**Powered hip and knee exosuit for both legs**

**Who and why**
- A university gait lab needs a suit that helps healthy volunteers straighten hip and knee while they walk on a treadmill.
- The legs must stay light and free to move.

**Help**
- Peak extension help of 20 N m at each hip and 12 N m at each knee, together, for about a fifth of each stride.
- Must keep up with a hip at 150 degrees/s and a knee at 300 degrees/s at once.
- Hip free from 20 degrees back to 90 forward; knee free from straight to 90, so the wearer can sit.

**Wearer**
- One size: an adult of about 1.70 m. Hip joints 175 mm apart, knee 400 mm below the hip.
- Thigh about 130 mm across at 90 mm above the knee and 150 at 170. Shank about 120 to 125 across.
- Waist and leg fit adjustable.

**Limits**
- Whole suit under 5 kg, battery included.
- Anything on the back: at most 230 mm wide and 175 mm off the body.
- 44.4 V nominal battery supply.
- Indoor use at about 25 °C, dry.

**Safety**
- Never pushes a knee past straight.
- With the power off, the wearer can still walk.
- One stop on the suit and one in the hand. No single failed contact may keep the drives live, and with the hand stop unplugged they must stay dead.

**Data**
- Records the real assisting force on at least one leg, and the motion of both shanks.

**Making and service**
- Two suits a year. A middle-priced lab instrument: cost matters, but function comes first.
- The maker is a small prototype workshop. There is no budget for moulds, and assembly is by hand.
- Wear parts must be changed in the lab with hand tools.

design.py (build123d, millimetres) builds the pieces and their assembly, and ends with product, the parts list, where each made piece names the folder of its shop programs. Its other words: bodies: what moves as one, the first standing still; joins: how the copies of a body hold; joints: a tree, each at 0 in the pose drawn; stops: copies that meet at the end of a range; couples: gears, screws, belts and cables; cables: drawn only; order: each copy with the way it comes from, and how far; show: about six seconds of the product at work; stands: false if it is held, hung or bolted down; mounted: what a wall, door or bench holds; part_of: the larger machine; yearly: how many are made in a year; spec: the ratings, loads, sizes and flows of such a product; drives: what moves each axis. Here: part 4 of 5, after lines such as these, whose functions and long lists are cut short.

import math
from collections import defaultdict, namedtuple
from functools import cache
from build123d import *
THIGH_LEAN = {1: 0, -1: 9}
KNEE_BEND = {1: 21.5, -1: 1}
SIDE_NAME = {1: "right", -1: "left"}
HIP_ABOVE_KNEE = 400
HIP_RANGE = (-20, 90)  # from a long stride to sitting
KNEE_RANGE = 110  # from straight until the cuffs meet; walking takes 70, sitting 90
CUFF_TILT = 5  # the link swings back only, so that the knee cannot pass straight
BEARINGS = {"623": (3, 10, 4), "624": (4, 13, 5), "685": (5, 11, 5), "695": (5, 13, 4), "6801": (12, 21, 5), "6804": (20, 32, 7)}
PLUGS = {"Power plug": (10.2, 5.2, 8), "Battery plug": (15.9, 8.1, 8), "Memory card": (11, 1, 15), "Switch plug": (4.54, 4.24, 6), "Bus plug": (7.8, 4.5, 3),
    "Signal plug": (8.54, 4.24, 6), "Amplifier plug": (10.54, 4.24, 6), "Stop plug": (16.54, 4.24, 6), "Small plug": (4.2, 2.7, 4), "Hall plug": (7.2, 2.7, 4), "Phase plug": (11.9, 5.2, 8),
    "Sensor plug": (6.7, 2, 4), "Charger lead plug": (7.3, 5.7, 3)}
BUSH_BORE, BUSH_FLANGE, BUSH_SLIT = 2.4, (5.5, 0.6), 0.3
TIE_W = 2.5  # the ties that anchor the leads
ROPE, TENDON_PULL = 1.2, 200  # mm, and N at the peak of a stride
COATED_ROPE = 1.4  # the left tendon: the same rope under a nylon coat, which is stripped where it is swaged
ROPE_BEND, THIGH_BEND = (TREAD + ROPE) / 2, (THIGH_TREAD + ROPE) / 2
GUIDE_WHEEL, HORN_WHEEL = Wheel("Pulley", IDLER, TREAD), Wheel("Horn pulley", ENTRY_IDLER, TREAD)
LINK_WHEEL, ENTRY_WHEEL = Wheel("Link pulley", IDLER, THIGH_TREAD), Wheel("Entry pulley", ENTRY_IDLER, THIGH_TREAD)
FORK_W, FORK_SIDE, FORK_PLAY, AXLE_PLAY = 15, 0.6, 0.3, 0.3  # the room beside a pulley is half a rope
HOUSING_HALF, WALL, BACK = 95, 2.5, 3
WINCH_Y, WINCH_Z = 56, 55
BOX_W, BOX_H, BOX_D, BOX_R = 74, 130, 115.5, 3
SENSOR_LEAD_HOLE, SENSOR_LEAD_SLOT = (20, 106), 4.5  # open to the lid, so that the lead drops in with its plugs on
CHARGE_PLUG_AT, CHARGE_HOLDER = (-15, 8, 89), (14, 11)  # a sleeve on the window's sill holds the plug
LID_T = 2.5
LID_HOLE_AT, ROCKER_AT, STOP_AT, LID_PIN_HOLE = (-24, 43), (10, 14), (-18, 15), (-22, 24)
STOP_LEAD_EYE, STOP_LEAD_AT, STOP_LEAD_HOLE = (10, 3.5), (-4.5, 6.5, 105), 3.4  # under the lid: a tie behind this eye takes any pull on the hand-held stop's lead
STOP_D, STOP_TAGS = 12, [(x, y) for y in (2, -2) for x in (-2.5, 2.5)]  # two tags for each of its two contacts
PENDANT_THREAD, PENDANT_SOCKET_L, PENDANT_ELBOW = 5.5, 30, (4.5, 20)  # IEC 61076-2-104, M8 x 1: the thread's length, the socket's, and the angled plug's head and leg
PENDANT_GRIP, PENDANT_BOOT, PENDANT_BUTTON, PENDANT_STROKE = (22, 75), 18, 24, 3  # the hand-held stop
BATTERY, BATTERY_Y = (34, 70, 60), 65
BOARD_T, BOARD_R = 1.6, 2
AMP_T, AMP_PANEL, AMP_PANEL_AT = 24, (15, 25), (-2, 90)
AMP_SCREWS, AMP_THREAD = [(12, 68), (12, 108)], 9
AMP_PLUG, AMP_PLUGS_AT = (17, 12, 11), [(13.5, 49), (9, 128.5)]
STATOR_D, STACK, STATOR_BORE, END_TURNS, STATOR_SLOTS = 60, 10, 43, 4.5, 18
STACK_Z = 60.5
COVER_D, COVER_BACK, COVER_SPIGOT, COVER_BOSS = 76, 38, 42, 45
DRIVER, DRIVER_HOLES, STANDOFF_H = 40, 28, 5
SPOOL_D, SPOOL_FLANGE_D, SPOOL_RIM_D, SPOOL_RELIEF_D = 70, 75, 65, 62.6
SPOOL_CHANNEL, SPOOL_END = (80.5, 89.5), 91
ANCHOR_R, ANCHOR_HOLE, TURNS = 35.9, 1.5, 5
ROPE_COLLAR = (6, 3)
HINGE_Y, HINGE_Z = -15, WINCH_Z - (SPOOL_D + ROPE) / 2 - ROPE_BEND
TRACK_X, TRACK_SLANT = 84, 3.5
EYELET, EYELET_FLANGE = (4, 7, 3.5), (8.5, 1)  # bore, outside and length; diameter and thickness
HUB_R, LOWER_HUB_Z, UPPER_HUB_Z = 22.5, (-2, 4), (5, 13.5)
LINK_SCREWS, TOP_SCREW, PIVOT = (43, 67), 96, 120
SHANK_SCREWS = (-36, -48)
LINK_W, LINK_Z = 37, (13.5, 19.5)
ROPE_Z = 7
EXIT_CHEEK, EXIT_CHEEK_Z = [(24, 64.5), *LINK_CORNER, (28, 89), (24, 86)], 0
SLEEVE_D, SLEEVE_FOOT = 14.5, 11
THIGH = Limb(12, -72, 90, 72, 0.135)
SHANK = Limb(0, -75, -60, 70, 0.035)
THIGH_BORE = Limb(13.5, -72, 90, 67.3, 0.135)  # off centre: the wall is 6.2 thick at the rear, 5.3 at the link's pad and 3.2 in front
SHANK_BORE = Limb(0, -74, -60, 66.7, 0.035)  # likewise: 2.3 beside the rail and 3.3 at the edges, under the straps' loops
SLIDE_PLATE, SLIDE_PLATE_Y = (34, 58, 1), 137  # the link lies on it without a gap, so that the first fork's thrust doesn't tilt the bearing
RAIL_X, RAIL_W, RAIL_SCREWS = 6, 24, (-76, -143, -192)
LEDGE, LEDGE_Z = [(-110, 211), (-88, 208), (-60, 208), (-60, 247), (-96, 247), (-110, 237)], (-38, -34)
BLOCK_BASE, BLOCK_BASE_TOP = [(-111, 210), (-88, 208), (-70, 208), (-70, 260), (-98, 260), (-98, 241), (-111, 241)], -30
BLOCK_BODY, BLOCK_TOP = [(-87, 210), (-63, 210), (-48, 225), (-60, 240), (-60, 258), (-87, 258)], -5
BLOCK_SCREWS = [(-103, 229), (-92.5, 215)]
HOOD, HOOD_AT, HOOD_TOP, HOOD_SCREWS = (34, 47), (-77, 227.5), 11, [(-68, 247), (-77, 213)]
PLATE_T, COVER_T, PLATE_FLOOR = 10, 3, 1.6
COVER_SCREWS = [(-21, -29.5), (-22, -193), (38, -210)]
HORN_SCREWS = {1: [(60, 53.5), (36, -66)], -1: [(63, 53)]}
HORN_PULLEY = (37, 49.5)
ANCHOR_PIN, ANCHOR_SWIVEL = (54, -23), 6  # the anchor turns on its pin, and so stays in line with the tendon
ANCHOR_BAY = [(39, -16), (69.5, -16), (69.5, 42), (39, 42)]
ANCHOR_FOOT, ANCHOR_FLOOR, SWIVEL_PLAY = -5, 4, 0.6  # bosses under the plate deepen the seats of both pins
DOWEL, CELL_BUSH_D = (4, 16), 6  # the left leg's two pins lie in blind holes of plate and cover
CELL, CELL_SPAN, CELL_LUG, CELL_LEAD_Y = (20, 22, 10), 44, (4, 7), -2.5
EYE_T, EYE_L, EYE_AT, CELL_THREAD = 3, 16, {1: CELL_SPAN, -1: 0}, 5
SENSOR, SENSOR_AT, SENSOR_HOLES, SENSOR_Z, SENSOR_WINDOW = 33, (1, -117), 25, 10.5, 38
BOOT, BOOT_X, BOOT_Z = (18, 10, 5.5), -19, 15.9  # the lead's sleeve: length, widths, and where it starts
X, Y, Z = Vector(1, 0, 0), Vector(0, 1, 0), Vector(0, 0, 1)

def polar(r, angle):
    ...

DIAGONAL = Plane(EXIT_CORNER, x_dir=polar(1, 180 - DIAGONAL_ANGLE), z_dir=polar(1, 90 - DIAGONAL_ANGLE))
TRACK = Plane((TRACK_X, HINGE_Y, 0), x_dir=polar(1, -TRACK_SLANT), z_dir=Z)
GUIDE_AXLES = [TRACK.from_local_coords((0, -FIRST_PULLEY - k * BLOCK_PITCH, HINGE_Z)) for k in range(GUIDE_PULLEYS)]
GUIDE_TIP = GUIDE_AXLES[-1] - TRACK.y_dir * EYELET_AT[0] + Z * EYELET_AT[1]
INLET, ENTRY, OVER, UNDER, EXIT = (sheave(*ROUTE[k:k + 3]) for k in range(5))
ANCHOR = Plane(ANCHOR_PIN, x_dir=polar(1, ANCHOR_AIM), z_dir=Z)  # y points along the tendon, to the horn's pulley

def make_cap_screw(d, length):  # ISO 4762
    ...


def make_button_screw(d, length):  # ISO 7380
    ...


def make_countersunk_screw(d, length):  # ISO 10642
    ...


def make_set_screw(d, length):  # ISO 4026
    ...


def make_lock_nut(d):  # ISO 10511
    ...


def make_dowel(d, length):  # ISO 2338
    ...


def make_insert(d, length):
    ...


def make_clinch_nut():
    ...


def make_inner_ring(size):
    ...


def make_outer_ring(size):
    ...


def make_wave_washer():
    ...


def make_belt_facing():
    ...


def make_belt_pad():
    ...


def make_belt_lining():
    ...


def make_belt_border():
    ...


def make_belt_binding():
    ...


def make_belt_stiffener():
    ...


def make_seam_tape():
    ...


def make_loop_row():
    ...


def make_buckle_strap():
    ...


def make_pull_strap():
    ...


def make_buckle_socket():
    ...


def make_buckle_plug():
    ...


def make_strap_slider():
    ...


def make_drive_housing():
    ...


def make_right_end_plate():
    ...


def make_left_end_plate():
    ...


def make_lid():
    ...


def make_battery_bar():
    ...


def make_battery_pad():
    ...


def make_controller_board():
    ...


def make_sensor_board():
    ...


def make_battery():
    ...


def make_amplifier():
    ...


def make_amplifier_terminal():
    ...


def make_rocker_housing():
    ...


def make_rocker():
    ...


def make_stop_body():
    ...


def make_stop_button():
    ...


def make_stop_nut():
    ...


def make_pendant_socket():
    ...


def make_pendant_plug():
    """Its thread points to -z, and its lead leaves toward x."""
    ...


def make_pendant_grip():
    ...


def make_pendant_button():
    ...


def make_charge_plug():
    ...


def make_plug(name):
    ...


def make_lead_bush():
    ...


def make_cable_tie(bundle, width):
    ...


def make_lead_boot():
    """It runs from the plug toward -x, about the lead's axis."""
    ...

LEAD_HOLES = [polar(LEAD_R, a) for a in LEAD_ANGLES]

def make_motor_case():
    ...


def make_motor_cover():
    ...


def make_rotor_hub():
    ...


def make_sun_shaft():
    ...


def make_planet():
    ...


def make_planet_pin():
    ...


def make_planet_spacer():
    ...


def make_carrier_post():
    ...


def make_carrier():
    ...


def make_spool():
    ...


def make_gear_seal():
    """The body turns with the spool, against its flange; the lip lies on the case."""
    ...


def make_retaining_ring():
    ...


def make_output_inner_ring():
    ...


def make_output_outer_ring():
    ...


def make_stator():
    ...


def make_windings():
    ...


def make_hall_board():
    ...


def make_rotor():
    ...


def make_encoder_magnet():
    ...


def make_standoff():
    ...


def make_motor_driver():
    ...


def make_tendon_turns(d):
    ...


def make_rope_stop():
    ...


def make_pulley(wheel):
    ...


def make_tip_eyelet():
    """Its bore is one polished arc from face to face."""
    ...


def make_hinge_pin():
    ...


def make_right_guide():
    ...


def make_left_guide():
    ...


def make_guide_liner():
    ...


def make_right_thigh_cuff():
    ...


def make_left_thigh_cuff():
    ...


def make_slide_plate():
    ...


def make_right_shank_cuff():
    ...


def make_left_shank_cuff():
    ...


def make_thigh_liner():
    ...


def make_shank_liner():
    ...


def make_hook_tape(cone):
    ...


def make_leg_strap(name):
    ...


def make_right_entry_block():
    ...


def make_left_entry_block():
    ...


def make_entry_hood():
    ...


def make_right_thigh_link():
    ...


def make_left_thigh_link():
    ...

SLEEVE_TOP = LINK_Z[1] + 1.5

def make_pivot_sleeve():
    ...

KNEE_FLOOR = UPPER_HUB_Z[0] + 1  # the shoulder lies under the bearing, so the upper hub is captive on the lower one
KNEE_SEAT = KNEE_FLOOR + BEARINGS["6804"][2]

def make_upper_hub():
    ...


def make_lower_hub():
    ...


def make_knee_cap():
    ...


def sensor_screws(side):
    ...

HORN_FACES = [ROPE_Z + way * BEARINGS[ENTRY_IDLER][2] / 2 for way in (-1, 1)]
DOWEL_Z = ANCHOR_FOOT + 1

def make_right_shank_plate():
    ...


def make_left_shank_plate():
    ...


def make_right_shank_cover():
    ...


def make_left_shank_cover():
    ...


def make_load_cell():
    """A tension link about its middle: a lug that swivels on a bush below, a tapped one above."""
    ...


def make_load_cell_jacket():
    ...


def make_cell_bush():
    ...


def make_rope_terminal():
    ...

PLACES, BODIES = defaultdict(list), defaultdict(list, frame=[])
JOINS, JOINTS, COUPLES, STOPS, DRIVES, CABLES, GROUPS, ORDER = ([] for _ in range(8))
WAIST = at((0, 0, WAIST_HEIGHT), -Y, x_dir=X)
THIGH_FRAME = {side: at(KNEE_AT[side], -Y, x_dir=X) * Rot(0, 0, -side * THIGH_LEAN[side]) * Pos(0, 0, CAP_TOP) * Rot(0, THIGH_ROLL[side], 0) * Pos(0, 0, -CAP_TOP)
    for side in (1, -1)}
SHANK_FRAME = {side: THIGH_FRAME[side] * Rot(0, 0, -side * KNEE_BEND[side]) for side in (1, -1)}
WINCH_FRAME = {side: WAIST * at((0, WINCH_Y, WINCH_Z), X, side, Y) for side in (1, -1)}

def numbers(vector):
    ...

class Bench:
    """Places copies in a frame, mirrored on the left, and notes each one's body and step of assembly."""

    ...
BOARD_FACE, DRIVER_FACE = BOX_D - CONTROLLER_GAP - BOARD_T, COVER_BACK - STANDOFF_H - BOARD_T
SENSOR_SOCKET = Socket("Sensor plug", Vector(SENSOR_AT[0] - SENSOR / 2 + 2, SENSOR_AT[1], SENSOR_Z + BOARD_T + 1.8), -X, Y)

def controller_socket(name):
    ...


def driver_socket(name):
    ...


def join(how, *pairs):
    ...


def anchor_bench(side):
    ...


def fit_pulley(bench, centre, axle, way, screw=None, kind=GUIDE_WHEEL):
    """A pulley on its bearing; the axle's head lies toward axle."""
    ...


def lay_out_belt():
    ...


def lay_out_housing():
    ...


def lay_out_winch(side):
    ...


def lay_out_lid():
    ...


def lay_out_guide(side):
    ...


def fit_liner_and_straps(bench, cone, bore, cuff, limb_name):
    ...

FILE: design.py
def lay_out_leg(side):
    name = SIDE_NAME[side]
    hand = name.capitalize()
    thigh, link, shank = Bench(THIGH_FRAME[side], f"{name} hip", side), Bench(THIGH_FRAME[side],
        f"{name} cuff pivot", side), Bench(SHANK_FRAME[side], f"{name} knee", side)
    cuff = thigh.put(f"{hand} thigh cuff")
    thigh.put_all("Insert M4x8", [(0, PIVOT, SLEEVE_FOOT - 0.3), *((x, y, LEDGE_Z[1]) for x, y in BLOCK_SCREWS)], into=cuff)
    rearward = lambda pulley: pulley.plane.z_dir * math.copysign(1, -pulley.plane.z_dir.X)
    fit_pulley(thigh, INLET.plane.origin, rearward(INLET), Y, "Black screw M4x22", ENTRY_WHEEL)
    entry = thigh.group(f"{name} entry block with its pulley")
    body = entry.put(f"{hand} entry block")
    if side == -1:
        entry.put_all("Insert M3x4", HOOD_SCREWS, BLOCK_TOP, into=body)
    fit_pulley(entry, ENTRY.plane.origin, rearward(ENTRY), ENTRY.plane.x_dir, "Black screw M4x22", ENTRY_WHEEL)
    thigh.fit(entry, Z, 60)
    thigh.put_all("Button screw M4x12", BLOCK_SCREWS, BLOCK_BASE_TOP, travel=40)
    if side == -1:
        thigh.put("Entry hood")
        thigh.put_all("Black screw M3x16", HOOD_SCREWS, HOOD_TOP - 4)

    knee = link.group(f"{name} knee hinge")
    lower = knee.place("Lower hub", shank.at(), shank.body)
    knee.step([lower], Z)
    eye = link.group(f"{name} upper hub with its bearing")
    upper = eye.put("Upper hub")
    outer, _ = eye.bearing("6804", (0, 0, KNEE_FLOOR), Z, inner_body=shank.body)
    knee.fit(eye, Z, 20)
    knee.put("Knee cap", body=shank.body)
    knee.put("Countersunk screw M4x12", (0, 0, LOWER_HUB_Z[0]), -Z, body=shank.body)
    join("press", (outer, upper))

    arm = link.group(f"{name} thigh link with its pulleys")
    plate = arm.put(f"{hand} thigh link")
    outer, _ = arm.bearing("6801", (0, PIVOT, LINK_Z[1] - BEARINGS["6801"][2]), Z, inner_body=thigh.body)
    join("press", (outer, plate))
    fit_pulley(arm, UNDER.plane.origin, DIAGONAL.z_dir, Z, kind=LINK_WHEEL)
    arm.put("Lock nut M3", UNDER.plane.origin - DIAGONAL.z_dir * FORK_W / 2, -DIAGONAL.z_dir, Z, way=Z, travel=15)
    arm.put("Black screw M3x20", UNDER.plane.origin + DIAGONAL.z_dir * FORK_W / 2, DIAGONAL.z_dir, travel=21)
    fit_pulley(arm, OVER.plane.origin, DIAGONAL.z_dir, DIAGONAL.x_dir, "Black screw M3x20", LINK_WHEEL)
    fit_pulley(arm, EXIT.plane.origin, Z, -Y, kind=LINK_WHEEL)
    arm.put("Black countersunk screw M3x25", (EXIT.plane.origin.X, EXIT.plane.origin.Y, LINK_Z[1]))
    arm.put("Lock nut M3", (EXIT.plane.origin.X, EXIT.plane.origin.Y, EXIT_CHEEK_Z), -Z, travel=10)
    arm.fit(knee, -Z, 30)
    arm.put_all("Button screw M4x12", [(0, y) for y in LINK_SCREWS], LINK_Z[1] - 2.4)
    arm.put("Black countersunk screw M4x14", (0, TOP_SCREW, LINK_Z[1]))
    thigh.put("Slide plate", (0, 0, LINK_Z[0] - SLIDE_PLATE[2]), x_dir=X * side)
    link.fit(arm, Z, 30)
    thigh.put("Pivot sleeve", (0, PIVOT, 0))
    thigh.put("Black countersunk screw M4x16", (0, PIVOT, SLEEVE_TOP))

    tray = shank.group(f"{name} shank plate on its cuff")
    shin = tray.put(f"{hand} shank cuff")
    tray.put_all("Insert M4x6", [(RAIL_X, y) for y in RAIL_SCREWS], into=shin)
    base = tray.put(f"{hand} shank plate")
    tray.put_all("Countersunk screw M4x16", [(RAIL_X, y) for y in RAIL_SCREWS[::2]], PLATE_T)
    tray.put_all("Insert M3x4", [*((x, y, PLATE_T) for x, y in COVER_SCREWS), *((x, y, SENSOR_Z) for x, y in sensor_screws(side))], into=base)
    tray.put_all("Insert M4x6", HORN_SCREWS[side], PLATE_T, into=base)
    if side == 1:
        tray.put_all("Insert M4x8", [(*ANCHOR_PIN, ANCHOR_FLOOR), (*HORN_PULLEY, HORN_FACES[0])], into=base)
    else:
        tray.put_all("Dowel 4x16", [ANCHOR_PIN, HORN_PULLEY], DOWEL_Z)
    shank.fit(tray, Z, 30)
    fit_pulley(shank, Vector(*HORN_PULLEY, ROPE_Z), Z, Z, kind=HORN_WHEEL)
    anchor = anchor_bench(side)
    if side == 1:
        shank.put("Cell bush", ANCHOR_PIN)
        anchor.step(cell := [anchor.place(piece, anchor.at((0, CELL_SPAN / 2, 0), Z, X)) for piece in ("Load cell", "Load cell jacket")], Z)
        join("glue", cell)  # one bought unit, potted in its jacket
    anchor.put("Rope terminal", (0, EYE_AT[side], 0), Z, X * side)
    if side == 1:
        anchor.put("Button screw M4x8", (0, CELL_SPAN, EYE_T / 2))
    shank.put("Sensor board", (*SENSOR_AT, SENSOR_Z), x_dir=X)
    shank.put_all("Button screw M3x6", sensor_screws(side), SENSOR_Z + BOARD_T)
    shank.put(*SENSOR_SOCKET, travel=10)
    cover = shank.put(f"{hand} shank cover")
    join("glue", (shank.put("Lead boot", (BOOT_X, SENSOR_AT[1], BOOT_Z), Z, X), cover))
    top = PLATE_T + COVER_T
    shank.put_all("Countersunk screw M3x8", COVER_SCREWS, top)
    shank.put_all("Countersunk screw M4x14", [(0, y) for y in SHANK_SCREWS], top)
    shank.put("Black countersunk screw M4x20", (RAIL_X, RAIL_SCREWS[1], top))
    shank.put_all("Black countersunk screw M4x10" if side == 1 else "Countersunk screw M4x10", HORN_SCREWS[side], top)
    if side == 1:
        shank.put("Countersunk screw M4x16", (*ANCHOR_PIN, top))
        shank.put("Black countersunk screw M4x16", (*HORN_PULLEY, top))
    fit_liner_and_straps(thigh, THIGH, THIGH_BORE, cuff, "Thigh")
    fit_liner_and_straps(shank, SHANK, SHANK_BORE, shin, "Shank")

    thigh.hinge(thigh.body, (0, HIP_ABOVE_KNEE, THIGH.z), Z, on="frame", range=[angle + THIGH_LEAN[side] for angle in HIP_RANGE], slack=True, holds_by="load")
    thigh.hinge(link.body, (0, PIVOT, LINK_Z[1] - 2.5), Z, range=[-CUFF_TILT, 0], holds_by="load")
    link.hinge(shank.body, (0, 0, KNEE_SEAT - 3.5), -Z, range=[-KNEE_BEND[side], KNEE_RANGE - KNEE_BEND[side]])
    shank.hinge(anchor.body, (*ANCHOR_PIN, ROPE_Z), Z, range=[-ANCHOR_SWIVEL, 0], slack=True, holds_by="load")
    STOPS.extend({"joint": link.body, "at": angle, "between": [upper, cuff]} for angle in (-CUFF_TILT, 0))
    # The horn closes on the link at full extension, and is unguarded: hands stay clear while the drives are live
    STOPS.append({"joint": shank.body, "at": -KNEE_BEND[side], "between": [base, plate]})


lay_out_belt()
lay_out_housing()
for leg_side in (1, -1):
    lay_out_winch(leg_side)
lay_out_lid()
for leg_side in (1, -1):
    lay_out_guide(leg_side)
    lay_out_leg(leg_side)


# ---------------------------------------------------------------- tendons and leads

RED, YELLOW = "#c8281e plastic", "#e0b020 plastic"
LEAD_D = {"sensor": 3.3, "core": 1.3, "load cell": 2.2, "amplifier": 4, "pendant": 3, "charge": 2.2, "battery": 4, "drive": 3.2, "bus": 2, "Hall": 1.8, "phase": 1.6, "wire": 1.2}
TENDON_SPAN = {1: [(100, -243, 0), (148, -218, -42), (180, -201, -72), (192, -215, -87)], -1: [(92, -243, 0), (141, -227, -35), (180, -202, -72)]}
# the sensor leads hang free: down to the tie, round the spare coils, and on to the shank
SENSOR_DROP = {1: [(74, -23, 70), (92, -53, 42), (91, -100, 32), (61, -143, 30), (40, -176, 16), (45, -212, 8),
    (75, -244, 0), (102, -286, 0), (104, -318, 0), (68, -359, 0)],
               -1: [(67, -23, 70), (75, -51, 42), (69, -82, 34), (48, -116, 22), (24, -149, 12), (14, -184, 0),
               (23, -223, 0), (55, -262, 0), (91, -303, 0), (102, -340, 0)]}
SENSOR_COIL = {1: ((37, -400, 0), (25, -452, 0), (49, 46)), -1: ((82, -405, 0), (64, -476, 0), (44, 34))}
SENSOR_TAIL = {1: [(19, -495, 3), (26, -545, 3), (56, -579, 3), (100, -582, 3), (143, -568, 3), (168, -592, 5)], -1: [(71, -540, 3), (107, -566, 3), (153, -584, 5)]}
CELL_DROP = [(18, 4, 129), (24, -25, 90), (30, -70, 35), (32, -124, 12), (25, -191, 8), (0, -247, 0), (-15, -317, 0)]
CELL_COIL = ((-30, -360, 0), (-41, -398, 0), (25, 17))
CELL_TAIL = [(-43, -436, 2), (-31, -475, 0), (0, -543, -5), (34, -608, -30), (83, -664, -70), (139, -692, -100)]
CELL_RETURN = [(215, -705, -112), (286, -694, -90), (335, -661, -55), (375, -622, -22), (384, -590, -8)]
PENDANT_AT, PENDANT_WAY = Vector(8, -28, 70), Vector(-32, -10, -20).normalized()
PENDANT_DROP = [(-14, -10, 14), [(-10, -5, -4), -Z], (-4, 14, -17), (0, 70, -17), (-30, 98, -17)]
PENDANT_COIL, PENDANT_RUN, PENDANT_GRIP_AT = ((-60, 88, -17), (-68, 66, -20), (30, 30)), [(-48, 44, -29), (0, 66, -29), [(28, 110, -27), X]], (42, 90, -26)
PHASE_PITCH, PH_PITCH = 3.5, 2
# Service loops: each lead to the controller is long enough to lift the lid by 100 and reach its plug
DRIVE_LOOP = [[(26.5, 94, 72), Z], [(22.5, 82, 83), -Y], [(22.5, 46, 80), -Y], [(12.5, 35, 77), (-1, 0, -0.3)], [(2.5, 46, 74), Y], [(15, 85, 75), (0.4, 1, 0.1)]]
BUS_LOOP = [[(32, 90, 76), Z], [(32, 76, 93), -Y], [(32, 42, 93), -Y], [(24, 34, 93), -X], [(16, 42, 92), Y], [(26.5, 75, 89), Y]]
BATTERY_LOOP = [[(10, BATTERY_Y + BATTERY[1] / 2, 50), Y], [(12, 116, 35), -Z], [(13, 118, 21), -Z], [(0, 119, 8), -X], [(-13, 119, 21), Z], [(-11, 119, 55), Z]]
CHARGE_LOOP = [(-14, 22, 82), (-13, 38, 69), (-13, 70, 67), (-15, 98, 67), [(-24, 109, 50), -Z], [(-27, 108, 30), -Z], [(-28, 116, 22), Y], [(-27, 124, 30), Z], [(-20, 122, 68), Z]]


def cable(d, finish, *runs):
    """A cable through points on benches. A point listed as [point, heading] keeps that heading; the others head from neighbour to neighbour."""
    stops = [(bench, *(p if isinstance(p, list) else (p, None))) for bench, points in runs for p in points]
    spots = [Vector(bench.point(p)) for bench, p, _ in stops]
    steps = [(b - a).normalized() for a, b in zip(spots, spots[1:])]
    ways = [Vector(bench.way(way)) if way else a + b for (bench, _, way), a, b in zip(stops, steps[:1] + steps, steps + steps[-1:])]
    cores = finish if isinstance(finish, tuple) else (finish,)  # several finishes: cores twisted together
    lay = 0.72 * d * (len(cores) > 1)
    for k, core in enumerate(cores):
        through, aside = [], Vector(1, 2, 3)
        for n, ((bench, _, _), spot, way) in enumerate(zip(stops, spots, ways)):
            section = Plane(spot, x_dir=way.cross(aside).cross(way) if lay else None, z_dir=way)
            aside = section.x_dir
            through.append([bench.body, numbers(section.from_local_coords(polar(lay, 360 * k / len(cores) + 60 * n))), numbers(section.z_dir)])
        CABLES.append({"d": d, "finish": core, "through": through})


def coil(approach, tie, radii, d):
    """Spare length in loops that all pass through the tie, side by side."""
    turns = [(r, a, k + a / 360) for k, r in enumerate(radii) for a in range(0, 360, 60)] + [(0, 0, len(radii))]
    return [approach, *(Vector(tie) + Vector(r, 0, d * (n - 1)) - Vector(polar(r, a)) for r, a, n in turns)]


def leaving(socket, shift=0):
    """The way of a lead out of its socket and through its plug."""
    return [[socket.mouth + socket.across * shift + socket.heading * run, socket.heading] for run in (0.5, PLUGS[socket.plug][2])]


def entering(socket, shift=0):
    return [[point, -heading] for point, heading in leaving(socket, shift)[::-1]]


def amplifier_terminal(plug, pole):
    (x, y), way = AMP_PLUGS_AT[plug], 2 * plug - 1
    return [(x + (pole - 1.5) * 3.8, y + way * AMP_PLUG[1] / 2, BOX_D + LID_T + AMP_T / 2 + 1), Y * way]


def over(pulley):
    middle = pulley.plane.origin + pulley.plane.x_dir * THIGH_BEND
    return [[pulley.arrives, pulley.way_in], [middle, pulley.way_in + pulley.way_out], [pulley.leaves, pulley.way_out]]


def lay_tendon(side):
    name, rope_h, d = SIDE_NAME[side], HINGE_Z + ROPE_BEND, ROPE if side == 1 else COATED_ROPE
    rope_x = SPOOL_CHANNEL[1] - d / 2 - TURNS * d
    round_spool = lambda a: [Vector(rope_x, WINCH_Y, WINCH_Z) + Vector(0, *polar((SPOOL_D + d) / 2, a - 90)), (0, *polar(1, a + 180))]
    cable(d, "stainless steel" if side == 1 else "#3d63c4 plastic",
          (Bench(WAIST, f"{name} spool", side), [round_spool(110)]),
          (Bench(WAIST, side=side), [round_spool(40), round_spool(0), [(TRACK_X, HINGE_Y, rope_h), -Y]]),
          (Bench(WAIST, f"{name} guide", side), [[axle + Z * ROPE_BEND, -TRACK.y_dir]
          for axle in (GUIDE_AXLES[0], GUIDE_AXLES[-1])] + [[GUIDE_TIP - TRACK.y_dir * EYELET_FLANGE[1], -TRACK.y_dir], TENDON_SPAN[side][0]]),
          (Bench(WAIST, f"{name} hip", side), TENDON_SPAN[side][1:]),
          (Bench(THIGH_FRAME[side], f"{name} hip", side), [[INLET.arrives + Y * 16, -Y], *over(INLET), *([ENTRY.arrives - ENTRY.way_in * run, ENTRY.way_in] for run in (30, 18)), *over(ENTRY)]),
          (Bench(THIGH_FRAME[side], f"{name} cuff pivot", side), [*over(OVER), *over(UNDER), *over(EXIT)]),
          (Bench(SHANK_FRAME[side], f"{name} knee", side), [[Vector(*HORN_PULLEY, ROPE_Z) + ANCHOR.x_dir * ROPE_BEND, -ANCHOR.y_dir]]),
          (anchor_bench(side), [[(0, EYE_AT[side] + EYE_L, 0), -Y]]))


def wire_winch(side):
    winch, waist = Bench(WINCH_FRAME[side]), Bench(WAIST, side=side)
    coil_end, bush = STACK_Z - STACK - END_TURNS, COVER_BACK - BUSH_FLANGE[1]
    for (x, y), pole, finish in zip(LEAD_HOLES[1:], (-1, 0, 1), (RED, YELLOW, "black plastic")):
        plugged = leaving(driver_socket("phase"), -pole * PHASE_PITCH)
        z = plugged[0][0].Z
        cable(LEAD_D["phase"], finish, (winch, [*plugged, [(-10, 33.5 + 1.9 * pole, z), -X], [(-27 - 2.5 * pole, 19, z), -Y], [(x, y, bush), Z], [(x, y, coil_end), Z]]))
    x, y = LEAD_HOLES[0]
    cable(LEAD_D["Hall"], "white plastic", (winch, [*leaving(driver_socket("Hall")), [(7, -29, DRIVER_FACE - 2), X], [(x, y - 7, DRIVER_FACE - 1), (0.3, 1, 0)],
        [(x, y, bush), Z], [(x, y, coil_end - 1.2), Z]]))
    cable(LEAD_D["drive"], RED, (winch, leaving(driver_socket("power"))), (waist, [*DRIVE_LOOP, *entering(controller_socket("right drive"))]))
    cable(LEAD_D["bus"], YELLOW, (winch, leaving(driver_socket("bus"))), (waist, [*BUS_LOOP, *entering(controller_socket("right bus"))]))


def wire_sensor(side):
    name, (y, z) = SIDE_NAME[side], SENSOR_LEAD_HOLE
    thigh, shank = Bench(WAIST, f"{name} hip", side), Bench(SHANK_FRAME[side], f"{name} knee", side)
    grip = (BOX_W / 2 - WALL - 1.5, y, z)  # a tie here can't pass the wall, and takes any pull
    cable(LEAD_D["core"], ("#c8474f plastic", "#d9c05a plastic", "#c9a98a plastic", "#6b5a4a plastic"),
          (Bench(WAIST), leaving(controller_socket(f"{name} sensor"))),
          (Bench(WAIST, side=side), [[grip, X], [(BOX_W / 2, y, z), X], (52, 2, 99), *SENSOR_DROP[side]]),
          (thigh, coil(*SENSOR_COIL[side], LEAD_D["sensor"]) + SENSOR_TAIL[side][:-2]),
          (Bench(WAIST, shank.body, side), SENSOR_TAIL[side][-2:]),
          (shank, [*([(BOOT_X - run, SENSOR_AT[1], BOOT_Z), X] for run in (BOOT[0], 6)), *entering(SENSOR_SOCKET)]))
    thigh.put("Cable tie", SENSOR_COIL[side][1], Y, -X, way="tied")
    Bench(WAIST, side=side).put("Lead tie", grip, X, -Z, way="tied")

def wire_pendant():
    """Four cores, two for each contact. The socket bridges nothing: without the stop, or with its lead torn, both loops are open."""
    waist = Bench(WAIST)
    through_eye = [[Vector(STOP_LEAD_AT) + Y * run, -Y] for run in (2 * TIE_W, -STOP_LEAD_EYE[1])]
    cable(LEAD_D["pendant"], "black rubber", (waist, [*leaving(controller_socket("stop"), 2 * PH_PITCH), *through_eye, (14, -17, 101), (23, -23, 83), [PENDANT_AT, PENDANT_WAY]]))
    waist.put("Stop lead tie", Vector(STOP_LEAD_AT) + Y * TIE_W / 2, Y, Z, way="tied")
    waist.put("Pendant socket", PENDANT_AT, PENDANT_WAY)
    elbow = Plane(PENDANT_AT + PENDANT_WAY * PENDANT_SOCKET_L, x_dir=PENDANT_WAY.cross(Vector(0, 0.5, -1)).cross(PENDANT_WAY), z_dir=PENDANT_WAY)
    waist.put("Pendant plug", elbow.origin, elbow.z_dir, elbow.x_dir, travel=10)
    hand = Bench(WAIST, "pendant")
    cable(LEAD_D["pendant"], "black rubber", (waist, [[elbow.from_local_coords((PENDANT_ELBOW[1], 0, PENDANT_ELBOW[0])), elbow.x_dir], *PENDANT_DROP,
        *coil(*PENDANT_COIL, -LEAD_D["pendant"]), *PENDANT_RUN, *([Vector(PENDANT_GRIP_AT) + Y * run, -Y] for run in (6, 0))]), (hand, [[Vector(PENDANT_GRIP_AT) - Y * PENDANT_BOOT, -Y]]))
    button_at = Vector(PENDANT_GRIP_AT) - Y * PENDANT_GRIP[1]
    stop = [hand.place("Pendant grip", hand.at(PENDANT_GRIP_AT, -Y)), hand.place("Pendant button", hand.at(button_at, -Y), "pendant button")]
    hand.step(stop, -Z)
    waist.hinge(hand.body, PENDANT_GRIP_AT, Z, slack=True, holds_by="load")
    JOINTS.append({"name": "pendant button", "type": "slide", "on": hand.body, "moves": "pendant button", "at": hand.point(button_at),
        "axis": hand.way(Y), "range": [0, PENDANT_STROKE], "holds_by": stop})


def wire_housing():
    waist, top = Bench(WAIST), BOX_D + LID_T
    cable(LEAD_D["battery"], RED, (waist, [*BATTERY_LOOP, *entering(controller_socket("battery"))]))
    cable(LEAD_D["charge"], "black plastic", (waist, [[CHARGE_PLUG_AT, Y], *CHARGE_LOOP, *entering(controller_socket("charger"))]))
    switches = (("rocker", ROCKER_AT, [(0, 0), (7, 0)], 20, -0.5), ("stop", STOP_AT, STOP_TAGS, 23, -3.5))
    for name, (x, y), tags, depth, first in switches:
        for k, ((dx, dy), finish) in enumerate(zip(tags, (RED, "black plastic", YELLOW, "white plastic"))):
            cable(LEAD_D["wire"], finish, (waist, [*leaving(controller_socket(name), (first + k) * PH_PITCH),
                [(x + dx, y + dy + 5, top - depth - 4.5 - max(-dy, 0)), -Y], [(x + dx, y + dy, top - depth), Z]]))
    wire_pendant()
    sheath_end = [(38, 56, 127), Y]
    cable(LEAD_D["amplifier"], "white plastic", (waist,
        [*leaving(controller_socket("amplifier")), (0, 20, 97), (-4, 0, 93), (0, -24, 86), (22, -38, 85), (47, -28, 90), (56, -10, 106), (50, 10, 118), (40, 36, 126), sheath_end]))
    cable(LEAD_D["wire"], "#9fc9bd plastic", (waist, [sheath_end, (37, 118, 127), (28, 141, 130), (17, 142, 131), [amplifier_terminal(1, 2)[0], -Y]]))
    cable(LEAD_D["load cell"], "#a8323c plastic", (waist, [amplifier_terminal(0, 2), *CELL_DROP, *coil(*CELL_COIL, LEAD_D["load cell"]), *CELL_TAIL[:3]]),
          (Bench(WAIST, "right knee"), CELL_TAIL[3:] + CELL_RETURN),
          (Bench(SHANK_FRAME[1], "right knee"), [[(x, CELL_LEAD_Y, ROPE_Z), -X] for x in (88, ANCHOR_BAY[1][0])]),
          (anchor_bench(1), [[(CELL[0] / 2, CELL_SPAN / 2 - 2, 0), -X]]))


for leg_side in (1, -1):
    lay_tendon(leg_side)
    wire_winch(leg_side)
    wire_sensor(leg_side)
wire_housing()

if __name__ == "__main__":
    assembly = Compound(children=[
        *[place * make_belt_lining() for place in PLACES["Belt lining"]],  # Belt lining
        *[place * make_belt_pad() for place in PLACES["Belt pad"]],  # Belt pad
        *[place * make_belt_stiffener() for place in PLACES["Belt stiffener"]],  # Belt stiffener
        *[place * make_belt_border() for place in PLACES["Belt border"]],  # Belt border
        *[place * make_belt_facing() for place in PLACES["Belt facing"]],  # Belt facing
        *[place * make_belt_binding() for place in PLACES["Belt binding"]],  # Belt binding
        *[place * make_loop_row() for place in PLACES["Loop row"]],  # Loop row
        *[place * make_seam_tape() for place in PLACES["Seam tape"]],  # Seam tape
        *[place * make_buckle_strap() for place in PLACES["Buckle strap"]],  # Buckle strap
        *[place * make_pull_strap() for place in PLACES["Pull strap"]],  # Pull strap
        *[place * make_buckle_socket() for place in PLACES["Buckle socket"]],  # Buckle socket
        *[place * make_buckle_plug() for place in PLACES["Buckle plug"]],  # Buckle plug
        *[place * make_strap_slider() for place in PLACES["Strap slider"]],  # Strap slider
        *[place * make_drive_housing() for place in PLACES["Drive housing"]],  # Drive housing
        *[place * make_right_end_plate() for place in PLACES["Right end plate"]],  # Right end plate
        *[place * make_left_end_plate() for place in PLACES["Left end plate"]],  # Left end plate
        *[place * make_lid() for place in PLACES["Lid"]],  # Lid
        *[place * make_battery_bar() for place in PLACES["Battery bar"]],  # Battery bar
        *[place * make_battery_pad() for place in PLACES["Battery pad"]],  # Battery pad
        *[place * make_battery() for place in PLACES["Battery"]],  # Battery
        *[place * make_controller_board() for place in PLACES["Controller board"]],  # Controller board
        *[place * make_sensor_board() for place in PLACES["Sensor board"]],  # Sensor board
        *[place * make_amplifier() for place in PLACES["Amplifier"]],  # Amplifier
        *[place * make_amplifier_terminal() for place in PLACES["Amplifier terminal"]],  # Amplifier terminal
        *[place * make_rocker_housing() for place in PLACES["Rocker switch"]],  # Rocker switch
        *[place * make_rocker() for place in PLACES["Rocker"]],  # Rocker
        *[place * make_stop_body() for place in PLACES["Stop switch"]],  # Stop switch
        *[place * make_stop_button() for place in PLACES["Stop button"]],  # Stop button
        *[place * make_stop_nut() for place in PLACES["Stop switch nut"]],  # Stop switch nut
        *[place * make_motor_case() for place in PLACES["Motor case"]],  # Motor case
        *[place * make_motor_cover() for place in PLACES["Motor cover"]],  # Motor cover
        *[place * make_rotor_hub() for place in PLACES["Rotor hub"]],  # Rotor hub
        *[place * make_sun_shaft() for place in PLACES["Sun shaft"]],  # Sun shaft
        *[place * make_planet() for place in PLACES["Planet"]],  # Planet
        *[place * make_planet_pin() for place in PLACES["Planet pin"]],  # Planet pin
        *[place * make_planet_spacer() for place in PLACES["Planet spacer"]],  # Planet spacer
        *[place * make_carrier_post() for place in PLACES["Carrier post"]],  # Carrier post
        *[place * make_carrier() for place in PLACES["Carrier"]],  # Carrier
        *[place * make_spool() for place in PLACES["Spool"]],  # Spool
        *[place * make_stator() for place in PLACES["Motor stator"]],  # Motor stator
        *[place * make_windings() for place in PLACES["Motor windings"]],  # Motor windings
        *[place * make_hall_board() for place in PLACES["Motor Hall board"]],  # Motor Hall board
        *[place * make_rotor() for place in PLACES["Motor rotor"]],  # Motor rotor
        *[place * make_motor_driver() for place in PLACES["Motor driver"]],  # Motor driver
        *[place * make_encoder_magnet() for place in PLACES["Encoder magnet"]],  # Encoder magnet
        *[place * make_standoff() for place in PLACES["Standoff"]],  # Standoff
        *[place * make_output_outer_ring() for place in PLACES["Output bearing outer ring"]],  # Output bearing outer ring
        *[place * make_output_inner_ring() for place in PLACES["Output bearing inner ring"]],  # Output bearing inner ring
        *[place * make_retaining_ring() for place in PLACES["Retaining ring"]],  # Retaining ring
        *[place * make_gear_seal() for place in PLACES["Gear seal"]],  # Gear seal
        *[place * make_tendon_turns(ROPE) for place in PLACES["Bare tendon turns"]],  # Bare tendon turns
        *[place * make_tendon_turns(COATED_ROPE) for place in PLACES["Coated tendon turns"]],  # Coated tendon turns
        *[place * make_rope_stop() for place in PLACES["Rope stop"]],  # Rope stop
        *[place * make_set_screw(2, 3) for place in PLACES["Set screw M2x3"]],  # Set screw M2x3
        *[place * make_rope_terminal() for place in PLACES["Rope terminal"]],  # Rope terminal
        *[place * make_right_guide() for place in PLACES["Right guide"]],  # Right guide
        *[place * make_left_guide() for place in PLACES["Left guide"]],  # Left guide
        *[place * make_guide_liner() for place in PLACES["Guide liner"]],  # Guide liner
        *[place * make_right_thigh_cuff() for place in PLACES["Right thigh cuff"]],  # Right thigh cuff
        *[place * make_left_thigh_cuff() for place in PLACES["Left thigh cuff"]],  # Left thigh cuff
        *[place * make_right_entry_block() for place in PLACES["Right entry block"]],  # Right entry block
        *[place * make_left_entry_block() for place in PLACES["Left entry block"]],  # Left entry block
        *[place * make_right_thigh_link() for place in PLACES["Right thigh link"]],  # Right thigh link
        *[place * make_left_thigh_link() for place in PLACES["Left thigh link"]],  # Left thigh link
        *[place * make_right_shank_cuff() for place in PLACES["Right shank cuff"]],  # Right shank cuff
        *[place * make_left_shank_cuff() for place in PLACES["Left shank cuff"]],  # Left shank cuff
        *[place * make_right_shank_plate() for place in PLACES["Right shank plate"]],  # Right shank plate
        *[place * make_left_shank_plate() for place in PLACES["Left shank plate"]],  # Left shank plate
        *[place * make_right_shank_cover() for place in PLACES["Right shank cover"]],  # Right shank cover
        *[place * make_left_shank_cover() for place in PLACES["Left shank cover"]],  # Left shank cover
        *[place * make_entry_hood() for place in PLACES["Entry hood"]],  # Entry hood
        *[place * make_pulley(GUIDE_WHEEL) for place in PLACES["Pulley"]],  # Pulley
        *[place * make_pulley(ENTRY_WHEEL) for place in PLACES["Entry pulley"]],  # Entry pulley
        *[place * make_pulley(LINK_WHEEL) for place in PLACES["Link pulley"]],  # Link pulley
        *[place * make_pulley(HORN_WHEEL) for place in PLACES["Horn pulley"]],  # Horn pulley
        *[place * make_tip_eyelet() for place in PLACES["Tip eyelet"]],  # Tip eyelet
        *[place * make_hinge_pin() for place in PLACES["Hinge pin"]],  # Hinge pin
        *[place * make_pivot_sleeve() for place in PLACES["Pivot sleeve"]],  # Pivot sleeve
        *[place * make_slide_plate() for place in PLACES["Slide plate"]],  # Slide plate
        *[place * make_upper_hub() for place in PLACES["Upper hub"]],  # Upper hub
        *[place * make_lower_hub() for place in PLACES["Lower hub"]],  # Lower hub
        *[place * make_knee_cap() for place in PLACES["Knee cap"]],  # Knee cap
        *[place * make_thigh_liner() for place in PLACES["Thigh liner"]],  # Thigh liner
        *[place * make_shank_liner() for place in PLACES["Shank liner"]],  # Shank liner
        *[place * make_leg_strap("Upper thigh strap") for place in PLACES["Upper thigh strap"]],  # Upper thigh strap
        *[place * make_leg_strap("Lower thigh strap") for place in PLACES["Lower thigh strap"]],  # Lower thigh strap
        *[place * make_leg_strap("Upper shank strap") for place in PLACES["Upper shank strap"]],  # Upper shank strap
        *[place * make_leg_strap("Lower shank strap") for place in PLACES["Lower shank strap"]],  # Lower shank strap
        *[place * make_hook_tape(THIGH) for place in PLACES["Thigh hook tape"]],  # Thigh hook tape
        *[place * make_hook_tape(SHANK) for place in PLACES["Shank hook tape"]],  # Shank hook tape
        *[place * make_load_cell() for place in PLACES["Load cell"]],  # Load cell
        *[place * make_load_cell_jacket() for place in PLACES["Load cell jacket"]],  # Load cell jacket
        *[place * make_cell_bush() for place in PLACES["Cell bush"]],  # Cell bush
        *[place * make_outer_ring("623") for place in PLACES["Bearing 623 outer ring"]],  # Bearing 623 outer ring
        *[place * make_inner_ring("623") for place in PLACES["Bearing 623 inner ring"]],  # Bearing 623 inner ring
        *[place * make_outer_ring("624") for place in PLACES["Bearing 624 outer ring"]],  # Bearing 624 outer ring
        *[place * make_inner_ring("624") for place in PLACES["Bearing 624 inner ring"]],  # Bearing 624 inner ring
        *[place * make_outer_ring("685") for place in PLACES["Bearing 685 outer ring"]],  # Bearing 685 outer ring
        *[place * make_inner_ring("685") for place in PLACES["Bearing 685 inner ring"]],  # Bearing 685 inner ring
        *[place * make_outer_ring("695") for place in PLACES["Bearing 695 outer ring"]],  # Bearing 695 outer ring
        *[place * make_inner_ring("695") for place in PLACES["Bearing 695 inner ring"]],  # Bearing 695 inner ring
        *[place * make_outer_ring("6801") for place in PLACES["Bearing 6801 outer ring"]],  # Bearing 6801 outer ring
        *[place * make_inner_ring("6801") for place in PLACES["Bearing 6801 inner ring"]],  # Bearing 6801 inner ring
        *[place * make_outer_ring("6804") for place in PLACES["Bearing 6804 outer ring"]],  # Bearing 6804 outer ring
        *[place * make_inner_ring("6804") for place in PLACES["Bearing 6804 inner ring"]],  # Bearing 6804 inner ring
        *[place * make_button_screw(3, 20) for place in PLACES["Axle screw M3x20"]],  # Axle screw M3x20
        *[place * make_countersunk_screw(3, 25) for place in PLACES["Black countersunk screw M3x25"]],  # Black countersunk screw M3x25
        *[place * make_countersunk_screw(4, 10) for place in PLACES["Black countersunk screw M4x10"]],  # Black countersunk screw M4x10
        *[place * make_countersunk_screw(4, 14) for place in PLACES["Black countersunk screw M4x14"]],  # Black countersunk screw M4x14
        *[place * make_countersunk_screw(4, 16) for place in PLACES["Black countersunk screw M4x16"]],  # Black countersunk screw M4x16
        *[place * make_countersunk_screw(4, 20) for place in PLACES["Black countersunk screw M4x20"]],  # Black countersunk screw M4x20
        *[place * make_button_screw(3, 16) for place in PLACES["Black screw M3x16"]],  # Black screw M3x16
        *[place * make_button_screw(3, 20) for place in PLACES["Black screw M3x20"]],  # Black screw M3x20
        *[place * make_button_screw(3, 8) for place in PLACES["Black screw M3x8"]],  # Black screw M3x8
        *[place * make_button_screw(4, 22) for place in PLACES["Black screw M4x22"]],  # Black screw M4x22
        *[place * make_button_screw(3, 10) for place in PLACES["Button screw M3x10"]],  # Button screw M3x10
        *[place * make_button_screw(3, 6) for place in PLACES["Button screw M3x6"]],  # Button screw M3x6
        *[place * make_button_screw(3, 8) for place in PLACES["Button screw M3x8"]],  # Button screw M3x8
        *[place * make_button_screw(4, 12) for place in PLACES["Button screw M4x12"]],  # Button screw M4x12
        *[place * make_button_screw(4, 8) for place in PLACES["Button screw M4x8"]],  # Button screw M4x8
        *[place * make_cap_screw(2.5, 5) for place in PLACES["Cap screw M2.5x5"]],  # Cap screw M2.5x5
        *[place * make_cap_screw(2.5, 6) for place in PLACES["Cap screw M2.5x6"]],  # Cap screw M2.5x6
        *[place * make_cap_screw(3, 20) for place in PLACES["Cap screw M3x20"]],  # Cap screw M3x20
        *[place * make_cap_screw(3, 6) for place in PLACES["Cap screw M3x6"]],  # Cap screw M3x6
        *[place * make_countersunk_screw(3, 8) for place in PLACES["Countersunk screw M3x8"]],  # Countersunk screw M3x8
        *[place * make_countersunk_screw(4, 10) for place in PLACES["Countersunk screw M4x10"]],  # Countersunk screw M4x10
        *[place * make_countersunk_screw(4, 12) for place in PLACES["Countersunk screw M4x12"]],  # Countersunk screw M4x12
        *[place * make_countersunk_screw(4, 14) for place in PLACES["Countersunk screw M4x14"]],  # Countersunk screw M4x14
        *[place * make_countersunk_screw(4, 16) for place in PLACES["Countersunk screw M4x16"]],  # Countersunk screw M4x16
        *[place * make_lock_nut(3) for place in PLACES["Lock nut M3"]],  # Lock nut M3
        *[place * make_lock_nut(4) for place in PLACES["Lock nut M4"]],  # Lock nut M4
        *[place * make_dowel(*DOWEL) for place in PLACES["Dowel 4x16"]],  # Dowel 4x16
        *[place * make_clinch_nut() for place in PLACES["Clinch nut M4"]],  # Clinch nut M4
        *[place * make_insert(3, 4) for place in PLACES["Insert M3x4"]],  # Insert M3x4
        *[place * make_insert(4, 6) for place in PLACES["Insert M4x6"]],  # Insert M4x6
        *[place * make_insert(4, 8) for place in PLACES["Insert M4x8"]],  # Insert M4x8
        *[place * make_cable_tie(12.6, 8) for place in PLACES["Cable tie"]],  # Cable tie
        *[place * make_pendant_socket() for place in PLACES["Pendant socket"]],  # Pendant socket
        *[place * make_pendant_plug() for place in PLACES["Pendant plug"]],  # Pendant plug
        *[place * make_pendant_grip() for place in PLACES["Pendant grip"]],  # Pendant grip
        *[place * make_pendant_button() for place in PLACES["Pendant button"]],  # Pendant button
        *[place * make_charge_plug() for place in PLACES["Charge plug"]],  # Charge plug
        *[place * make_plug("Charger lead plug") for place in PLACES["Charger lead plug"]],  # Charger lead plug
        *[place * make_plug("Power plug") for place in PLACES["Power plug"]],  # Power plug
        *[place * make_plug("Battery plug") for place in PLACES["Battery plug"]],  # Battery plug
        *[place * make_plug("Memory card") for place in PLACES["Memory card"]],  # Memory card
        *[place * make_plug("Phase plug") for place in PLACES["Phase plug"]],  # Phase plug
        *[place * make_plug("Switch plug") for place in PLACES["Switch plug"]],  # Switch plug
        *[place * make_plug("Bus plug") for place in PLACES["Bus plug"]],  # Bus plug
        *[place * make_plug("Signal plug") for place in PLACES["Signal plug"]],  # Signal plug
        *[place * make_plug("Amplifier plug") for place in PLACES["Amplifier plug"]],  # Amplifier plug
        *[place * make_plug("Stop plug") for place in PLACES["Stop plug"]],  # Stop plug
        *[place * make_plug("Small plug") for place in PLACES["Small plug"]],  # Small plug
        *[place * make_plug("Hall plug") for place in PLACES["Hall plug"]],  # Hall plug
        *[place * make_plug("Sensor plug") for place in PLACES["Sensor plug"]],  # Sensor plug
        *[place * make_lead_bush() for place in PLACES["Lead bush"]],  # Lead bush
        *[place * make_cable_tie(LEAD_D["sensor"], TIE_W) for place in PLACES["Lead tie"]],  # Lead tie
        *[place * make_cable_tie(LEAD_D["pendant"], TIE_W) for place in PLACES["Stop lead tie"]],  # Stop lead tie
        *[place * make_lead_boot() for place in PLACES["Lead boot"]],  # Lead boot
        *[place * make_wave_washer() for place in PLACES["Wave washer"]],  # Wave washer
    ])


def unit(name, material, finish, grams, **more):
    return {"bought": name, "material": material, "finish": finish, "grams": grams, **more}


def tapped(d, start, end):
    return {"male": False, "d": d, "pitch": {2: 0.4, 2.5: 0.45, 3: 0.5, 4: 0.7}[d], "from": list(start), "to": list(end)}


def stride(lead, trail, lift):
    """Half a stride: one leg swings through with its knee bent, then that knee is pulled straight while the other begins to bend."""
    def pose(side, hip, knee):
        angles = {"hip": hip + THIGH_LEAN[side], "knee": knee - KNEE_BEND[side], "guide": max(hip, 0) * 0.7, "cuff pivot": -CUFF_TILT * (1 - knee / lift)}
        return {f"{SIDE_NAME[side]} {joint}": angle for joint, angle in angles.items()}

    return [{"move": {**pose(lead, 12, lift), **pose(trail, 0, 5)}, "seconds": 1}, {"move": {**pose(lead, 25, 5), **pose(trail, -5, 15)}, "seconds": 1}]


GREY, BLACK, GRAPHITE, PALE = "#7f8682 plastic", "#232427 plastic", "#38393c plastic", "#ecedee anodised aluminium"
DARK = "#18191b anodised aluminium"
BLACK_CLOTH, WEBBING_BLACK, WEBBING_BLUE = "#16161a fabric", "#1d1d22 fabric", "#0d62c9 fabric"
MOTOR = "brushless motor kit, 60 mm stator, 48 V 190 W, 0.5 N m, with Hall sensors and a winding thermistor"
OUTPUT = "thin section bearing 50 x 65 x 7, radial, sealed, 6.1 kN"
AMPLIFIER = "load cell amplifier module 5 to 24 V, 0.5 W, with plug-in terminals"
ROCKER = "snap-in power switch with rocker, 1-pole, 60 V DC 2 A, for a 19.2 x 13 hole"
STOP_SWITCH = "panel push button 12 mm, latching, two normally closed contacts, flush, 60 V DC 2 A"
PENDANT = "hand-held stop switch with latching mushroom button, two normally closed contacts, 30 V DC 1 A, on a 0.8 m lead"
LOAD_CELL = "tension link load cell 500 N, 2 mV/V"

product = {
    "name": "Tendon-driven hip and knee exosuit",
    "yearly": 2,
    "pieces": {
        "Belt lining": {"folder": "belt_lining", "material": "fabric", "finish": BLACK_CLOTH},
        "Belt pad": {"folder": "belt_pad", "material": "foam", "finish": "black foam"},
        "Belt stiffener": {"folder": "belt_stiffener", "material": "aluminium 5052-H32", "finish": "aluminium"},
        "Belt border": {"folder": "belt_border", "material": "fabric", "finish": BLACK_CLOTH},
        "Belt facing": {"folder": "belt_facing", "material": "fabric", "finish": BLACK_CLOTH},
        "Belt binding": {"folder": "belt_binding", "material": "fabric", "finish": WEBBING_BLACK},
        "Loop row": {"folder": "loop_row", "material": "fabric", "finish": WEBBING_BLACK},
        "Seam tape": {"folder": "seam_tape", "material": "fabric", "finish": WEBBING_BLACK},
        "Buckle strap": {"folder": "buckle_strap", "material": "fabric", "finish": WEBBING_BLUE},
        "Pull strap": {"folder": "pull_strap", "material": "fabric", "finish": WEBBING_BLUE},
        "Buckle socket": unit("side-release buckle socket 38 mm", "pom", BLACK, 6.4),
        "Buckle plug": unit("side-release buckle plug 38 mm", "pom", BLACK, 5.6),
        "Strap slider": unit("tri-glide slider 38 mm", "pom", BLACK, 2.5),
        "Drive housing": {"folder": "drive_housing", "material": "PA12", "finish": GREY},
        "Right end plate": {"folder": "right_end_plate", "material": "PA12", "finish": GREY},
        "Left end plate": {"folder": "left_end_plate", "material": "PA12", "finish": GREY},
        "Lid": {"folder": "lid", "material": "PA12", "finish": GREY},
        "Battery bar": {"folder": "battery_bar", "material": "PA12", "finish": GREY},
        "Battery pad": {"folder": "battery_pad", "material": "foam", "finish": "black foam"},
        "Battery": unit("lithium polymer battery pack 12S 44.4 V 900 mAh 45C, with protection board and thermistor", "lithium cells", "#27354f plastic", 270),
        "Controller board": {"folder": "controller_board", "material": "FR4", "finish": "green"},
        "Sensor board": {"folder": "sensor_board", "material": "FR4", "finish": "red"},
        "Amplifier": unit(AMPLIFIER, "ABS", "#c22a35 plastic", 55, threads=[tapped(3, (x, y, 0), (x, y, AMP_THREAD)) for x, y in AMP_SCREWS]),
        "Amplifier terminal": unit(AMPLIFIER, "pa66", "#7fbf8f plastic", 5),
        "Rocker switch": unit(ROCKER, "pa66", "black plastic", 3),
        "Rocker": unit(ROCKER, "pa66", "black plastic", 1),
        "Stop switch": unit(STOP_SWITCH, "aluminium", DARK, 4, threads=[{"male": True, "d": STOP_D, "pitch": 0.75, "from": [0, 0, 0], "to": [0, 0, -12]}]),
        "Stop button": unit(STOP_SWITCH, "aluminium", DARK, 0.5),
        "Stop switch nut": unit("panel nut M12 x 0.75", "brass", "nickel", 1.1,
            threads=[{"male": False, "d": STOP_D, "pitch": 0.75, "from": [0, 0, 0], "to": [0, 0, 3]}]),
        "Motor case": {"folder": "motor_case", "material": "aluminium 6061-T6", "finish": DARK},
        "Motor cover": {"folder": "motor_cover", "material": "aluminium 6061-T6", "finish": DARK},
        "Rotor hub": {"folder": "rotor_hub", "material": "aluminium 6061-T6", "finish": "aluminium"},
        "Sun shaft": {"folder": "sun_shaft", "material": "alloy steel 42CrMo4", "finish": "ground steel"},
        "Planet": {"folder": "planet", "material": "alloy steel 42CrMo4", "finish": "steel"},
        "Planet pin": {"folder": "planet_pin", "material": "stainless steel 303", "finish": "stainless steel"},
        "Planet spacer": {"folder": "planet_spacer", "material": "brass C360", "finish": "brass"},
        "Carrier post": {"folder": "carrier_post", "material": "aluminium 6061-T6", "finish": "aluminium"},
        "Carrier": {"folder": "carrier", "material": "aluminium 6061-T6", "finish": "aluminium"},
        "Spool": {"folder": "spool", "material": "aluminium 7075-T6", "finish": "#3a3c3e anodised aluminium"},
        "Motor stator": unit(MOTOR, "laminated silicon steel", "steel", 67.9),
        "Motor windings": unit(MOTOR, "copper, potted", "copper", 70),
        "Motor Hall board": unit(MOTOR, "glass-epoxy board", "green", 2.4),
        "Motor rotor": unit(MOTOR, "steel ring with neodymium magnets", "nickel", 53.6),
        "Motor driver": unit("three-phase servo driver board 12 to 54 V, 20 A peak, CAN, Hall and thermistor inputs, with 14 bit magnetic encoder", "FR4", "#1d4f8a plastic", 18),
        "Encoder magnet": unit("neodymium encoder magnet 4 x 2, magnetised across its diameter", "neodymium", "nickel", 0.2),
        "Standoff": unit("male-female hexagon standoff M2.5 x 5 + 6, 5 across flats, brass", "brass", "brass", 1,
            threads=[{**tapped(2.5, (0, 0, 0), (0, 0, -6)), "male": True}, tapped(2.5, (0, 0, STANDOFF_H), (0, 0, 1))]),
        "Output bearing outer ring": unit(OUTPUT, "bearing steel", "ground steel", 30.5),
        "Output bearing inner ring": unit(OUTPUT, "bearing steel", "ground steel", 20.7),
        "Retaining ring": unit("internal retaining ring, light series, for a 65 mm bore", "spring steel", "blackened steel", 3.5, flexible=True),
        "Gear seal": unit("V-ring seal VA-65, NBR", "rubber", "black rubber", 6),
        "Bare tendon turns": unit("wire rope 1.2 mm, 7 x 49, stainless, 0.9 kN", "stainless steel 316", "stainless steel", 7),
        "Coated tendon turns": unit("wire rope 1.2 mm, 7 x 49, stainless, 0.9 kN, nylon-coated to 1.4 mm", "stainless steel 316", "#3d63c4 plastic", 7.5),
        "Rope stop": unit("screw-on wire rope stop for 1.2 mm rope, collar 6 x 3, tapped M2", "stainless steel 316", "stainless steel", 0.6,
            threads=[tapped(2, *((-r, 0, ROPE_COLLAR[1] / 2) for r in (ROPE_COLLAR[0] / 2, ROPE / 2)))]),
        "Set screw M2x3": {"bought": "ISO4026 M2x3", "finish": "stainless steel"},
        "Rope terminal": unit("swage eye terminal for 1.2 mm rope, 4.2 mm eye", "stainless steel 316", "stainless steel", 2),
        "Right guide": {"folder": "right_guide", "material": "PA12", "finish": BLACK},
        "Left guide": {"folder": "left_guide", "material": "PA12", "finish": BLACK},
        "Guide liner": {"folder": "guide_liner", "material": "fabric", "finish": BLACK_CLOTH},
        "Right thigh cuff": {"folder": "right_thigh_cuff", "material": "PA12", "finish": BLACK},
        "Left thigh cuff": {"folder": "left_thigh_cuff", "material": "PA12", "finish": BLACK},
        "Right entry block": {"folder": "right_entry_block", "material": "PA12", "finish": BLACK},
        "Left entry block": {"folder": "left_entry_block", "material": "PA12", "finish": BLACK},
        "Right thigh link": {"folder": "right_thigh_link", "material": "PA12", "finish": BLACK},
        "Left thigh link": {"folder": "left_thigh_link", "material": "PA12", "finish": BLACK},
        "Right shank cuff": {"folder": "right_shank_cuff", "material": "PA12", "finish": BLACK},
        "Left shank cuff": {"folder": "left_shank_cuff", "material": "PA12", "finish": BLACK},
        "Right shank plate": {"folder": "right_shank_plate", "material": "PA12", "finish": BLACK},
        "Left shank plate": {"folder": "left_shank_plate", "material": "PA12", "finish": BLACK},
        "Right shank cover": {"folder": "right_shank_cover", "material": "PA12", "finish": GRAPHITE},
        "Left shank cover": {"folder": "left_shank_cover", "material": "PA12", "finish": GRAPHITE},
        "Entry hood": {"folder": "entry_hood", "material": "PA12", "finish": BLACK},
        "Pulley": {"folder": "pulley", "material": "acetal (POM)", "finish": "#4a4b4d plastic"},
        "Entry pulley": {"folder": "entry_pulley", "material": "acetal (POM)", "finish": "#4a4b4d plastic"},
        "Link pulley": {"folder": "link_pulley", "material": "acetal (POM)", "finish": "#4a4b4d plastic"},
        "Horn pulley": {"folder": "horn_pulley", "material": "acetal (POM)", "finish": "#4a4b4d plastic"},
        "Tip eyelet": unit("flanged ceramic wire guide eyelet 4 x 7 x 4.5, polished alumina", "ceramic", "black plastic", 0.5),
        "Hinge pin": {"folder": "hinge_pin", "material": "stainless steel 304", "finish": "stainless steel"},
        "Pivot sleeve": {"folder": "pivot_sleeve", "material": "aluminium 6061-T6", "finish": DARK},
        "Slide plate": {"folder": "slide_plate", "material": "acetal (POM)", "finish": "black plastic"},
        "Upper hub": {"folder": "upper_hub", "material": "aluminium 6061-T6", "finish": PALE},
        "Lower hub": {"folder": "lower_hub", "material": "aluminium 6061-T6", "finish": PALE},
        "Knee cap": {"folder": "knee_cap", "material": "aluminium 6061-T6", "finish": PALE},
        "Thigh liner": {"folder": "thigh_liner", "material": "felt", "finish": "#3b3b3f felt"},
        "Shank liner": {"folder": "shank_liner", "material": "felt", "finish": "#3b3b3f felt"},
        "Upper thigh strap": {"folder": "upper_thigh_strap", "material": "fabric", "finish": WEBBING_BLACK},
        "Lower thigh strap": {"folder": "lower_thigh_strap", "material": "fabric", "finish": WEBBING_BLACK},
        "Upper shank strap": {"folder": "upper_shank_strap", "material": "fabric", "finish": WEBBING_BLACK},
        "Lower shank strap": {"folder": "lower_shank_strap", "material": "fabric", "finish": WEBBING_BLACK},
        "Thigh hook tape": {"folder": "thigh_hook_tape", "material": "fabric", "finish": WEBBING_BLACK},
        "Shank hook tape": {"folder": "shank_hook_tape", "material": "fabric", "finish": WEBBING_BLACK},
        "Load cell": unit(LOAD_CELL, "stainless steel", "stainless steel", 18,
            threads=[tapped(4, *((0, CELL_SPAN / 2, -EYE_T / 2 - z) for z in (0, CELL_THREAD)))]),
        "Load cell jacket": unit(LOAD_CELL, "ABS", "#f2a3b3 plastic", 2),
        "Cell bush": {"folder": "cell_bush", "material": "brass C360", "finish": "brass"},
        "Bearing 623 outer ring": {"bought": "BEARING 623"},
        "Bearing 623 inner ring": {"bought": "BEARING 623"},
        "Bearing 624 outer ring": {"bought": "BEARING 624"},
        "Bearing 624 inner ring": {"bought": "BEARING 624"},
        "Bearing 685 outer ring": {"bought": "BEARING 685"},
        "Bearing 685 inner ring": {"bought": "BEARING 685"},
        "Bearing 695 outer ring": {"bought": "BEARING 695"},
        "Bearing 695 inner ring": {"bought": "BEARING 695"},
        "Bearing 6801 outer ring": {"bought": "BEARING 6801"},
        "Bearing 6801 inner ring": {"bought": "BEARING 6801"},
        "Bearing 6804 outer ring": {"bought": "BEARING 6804"},
        "Bearing 6804 inner ring": {"bought": "BEARING 6804"},
        "Axle screw M3x20": {"bought": "ISO7380 M3x20", "finish": "stainless steel"},
        "Black countersunk screw M3x25": {"bought": "ISO10642 M3x25", "finish": "blackened steel"},
        "Black countersunk screw M4x10": {"bought": "ISO10642 M4x10", "finish": "blackened steel"},
        "Black countersunk screw M4x14": {"bought": "ISO10642 M4x14", "finish": "blackened steel"},
        "Black countersunk screw M4x16": {"bought": "ISO10642 M4x16", "finish": "blackened steel"},
        "Black countersunk screw M4x20": {"bought": "ISO10642 M4x20", "finish": "blackened steel"},
        "Black screw M3x16": {"bought": "ISO7380 M3x16", "finish": "blackened steel"},
        "Black screw M3x20": {"bought": "ISO7380 M3x20", "finish": "blackened steel"},
        "Black screw M3x8": {"bought": "ISO7380 M3x8", "finish": "blackened steel"},
        "Black screw M4x22": {"bought": "ISO7380 M4x22", "finish": "blackened steel"},
        "Button screw M3x10": {"bought": "ISO7380 M3x10", "finish": "stainless steel"},
        "Button screw M3x6": {"bought": "ISO7380 M3x6", "finish": "stainless steel"},
        "Button screw M3x8": {"bought": "ISO7380 M3x8", "finish": "stainless steel"},
        "Button screw M4x12": {"bought": "ISO7380 M4x12", "finish": "stainless steel"},
        "Button screw M4x8": {"bought": "ISO7380 M4x8", "finish": "stainless steel"},
        "Cap screw M2.5x5": {"bought": "ISO4762 M2.5x5", "finish": "stainless steel"},
        "Cap screw M2.5x6": {"bought": "ISO4762 M2.5x6", "finish": "stainless steel"},
        "Cap screw M3x20": {"bought": "ISO4762 M3x20", "finish": "stainless steel"},
        "Cap screw M3x6": {"bought": "ISO4762 M3x6", "finish": "stainless steel"},
        "Countersunk screw M3x8": {"bought": "ISO10642 M3x8", "finish": "stainless steel"},
        "Countersunk screw M4x10": {"bought": "ISO10642 M4x10", "finish": "stainless steel"},
        "Countersunk screw M4x12": {"bought": "ISO10642 M4x12", "finish": "stainless steel"},
        "Countersunk screw M4x14": {"bought": "ISO10642 M4x14", "finish": "stainless steel"},
        "Countersunk screw M4x16": {"bought": "ISO10642 M4x16", "finish": "stainless steel"},
        "Lock nut M3": {"bought": "ISO10511 M3"},
        "Lock nut M4": {"bought": "ISO10511 M4"},
        "Dowel 4x16": {"bought": "ISO2338 4x16"},
        "Clinch nut M4": {"bought": "CLINCH M4"},
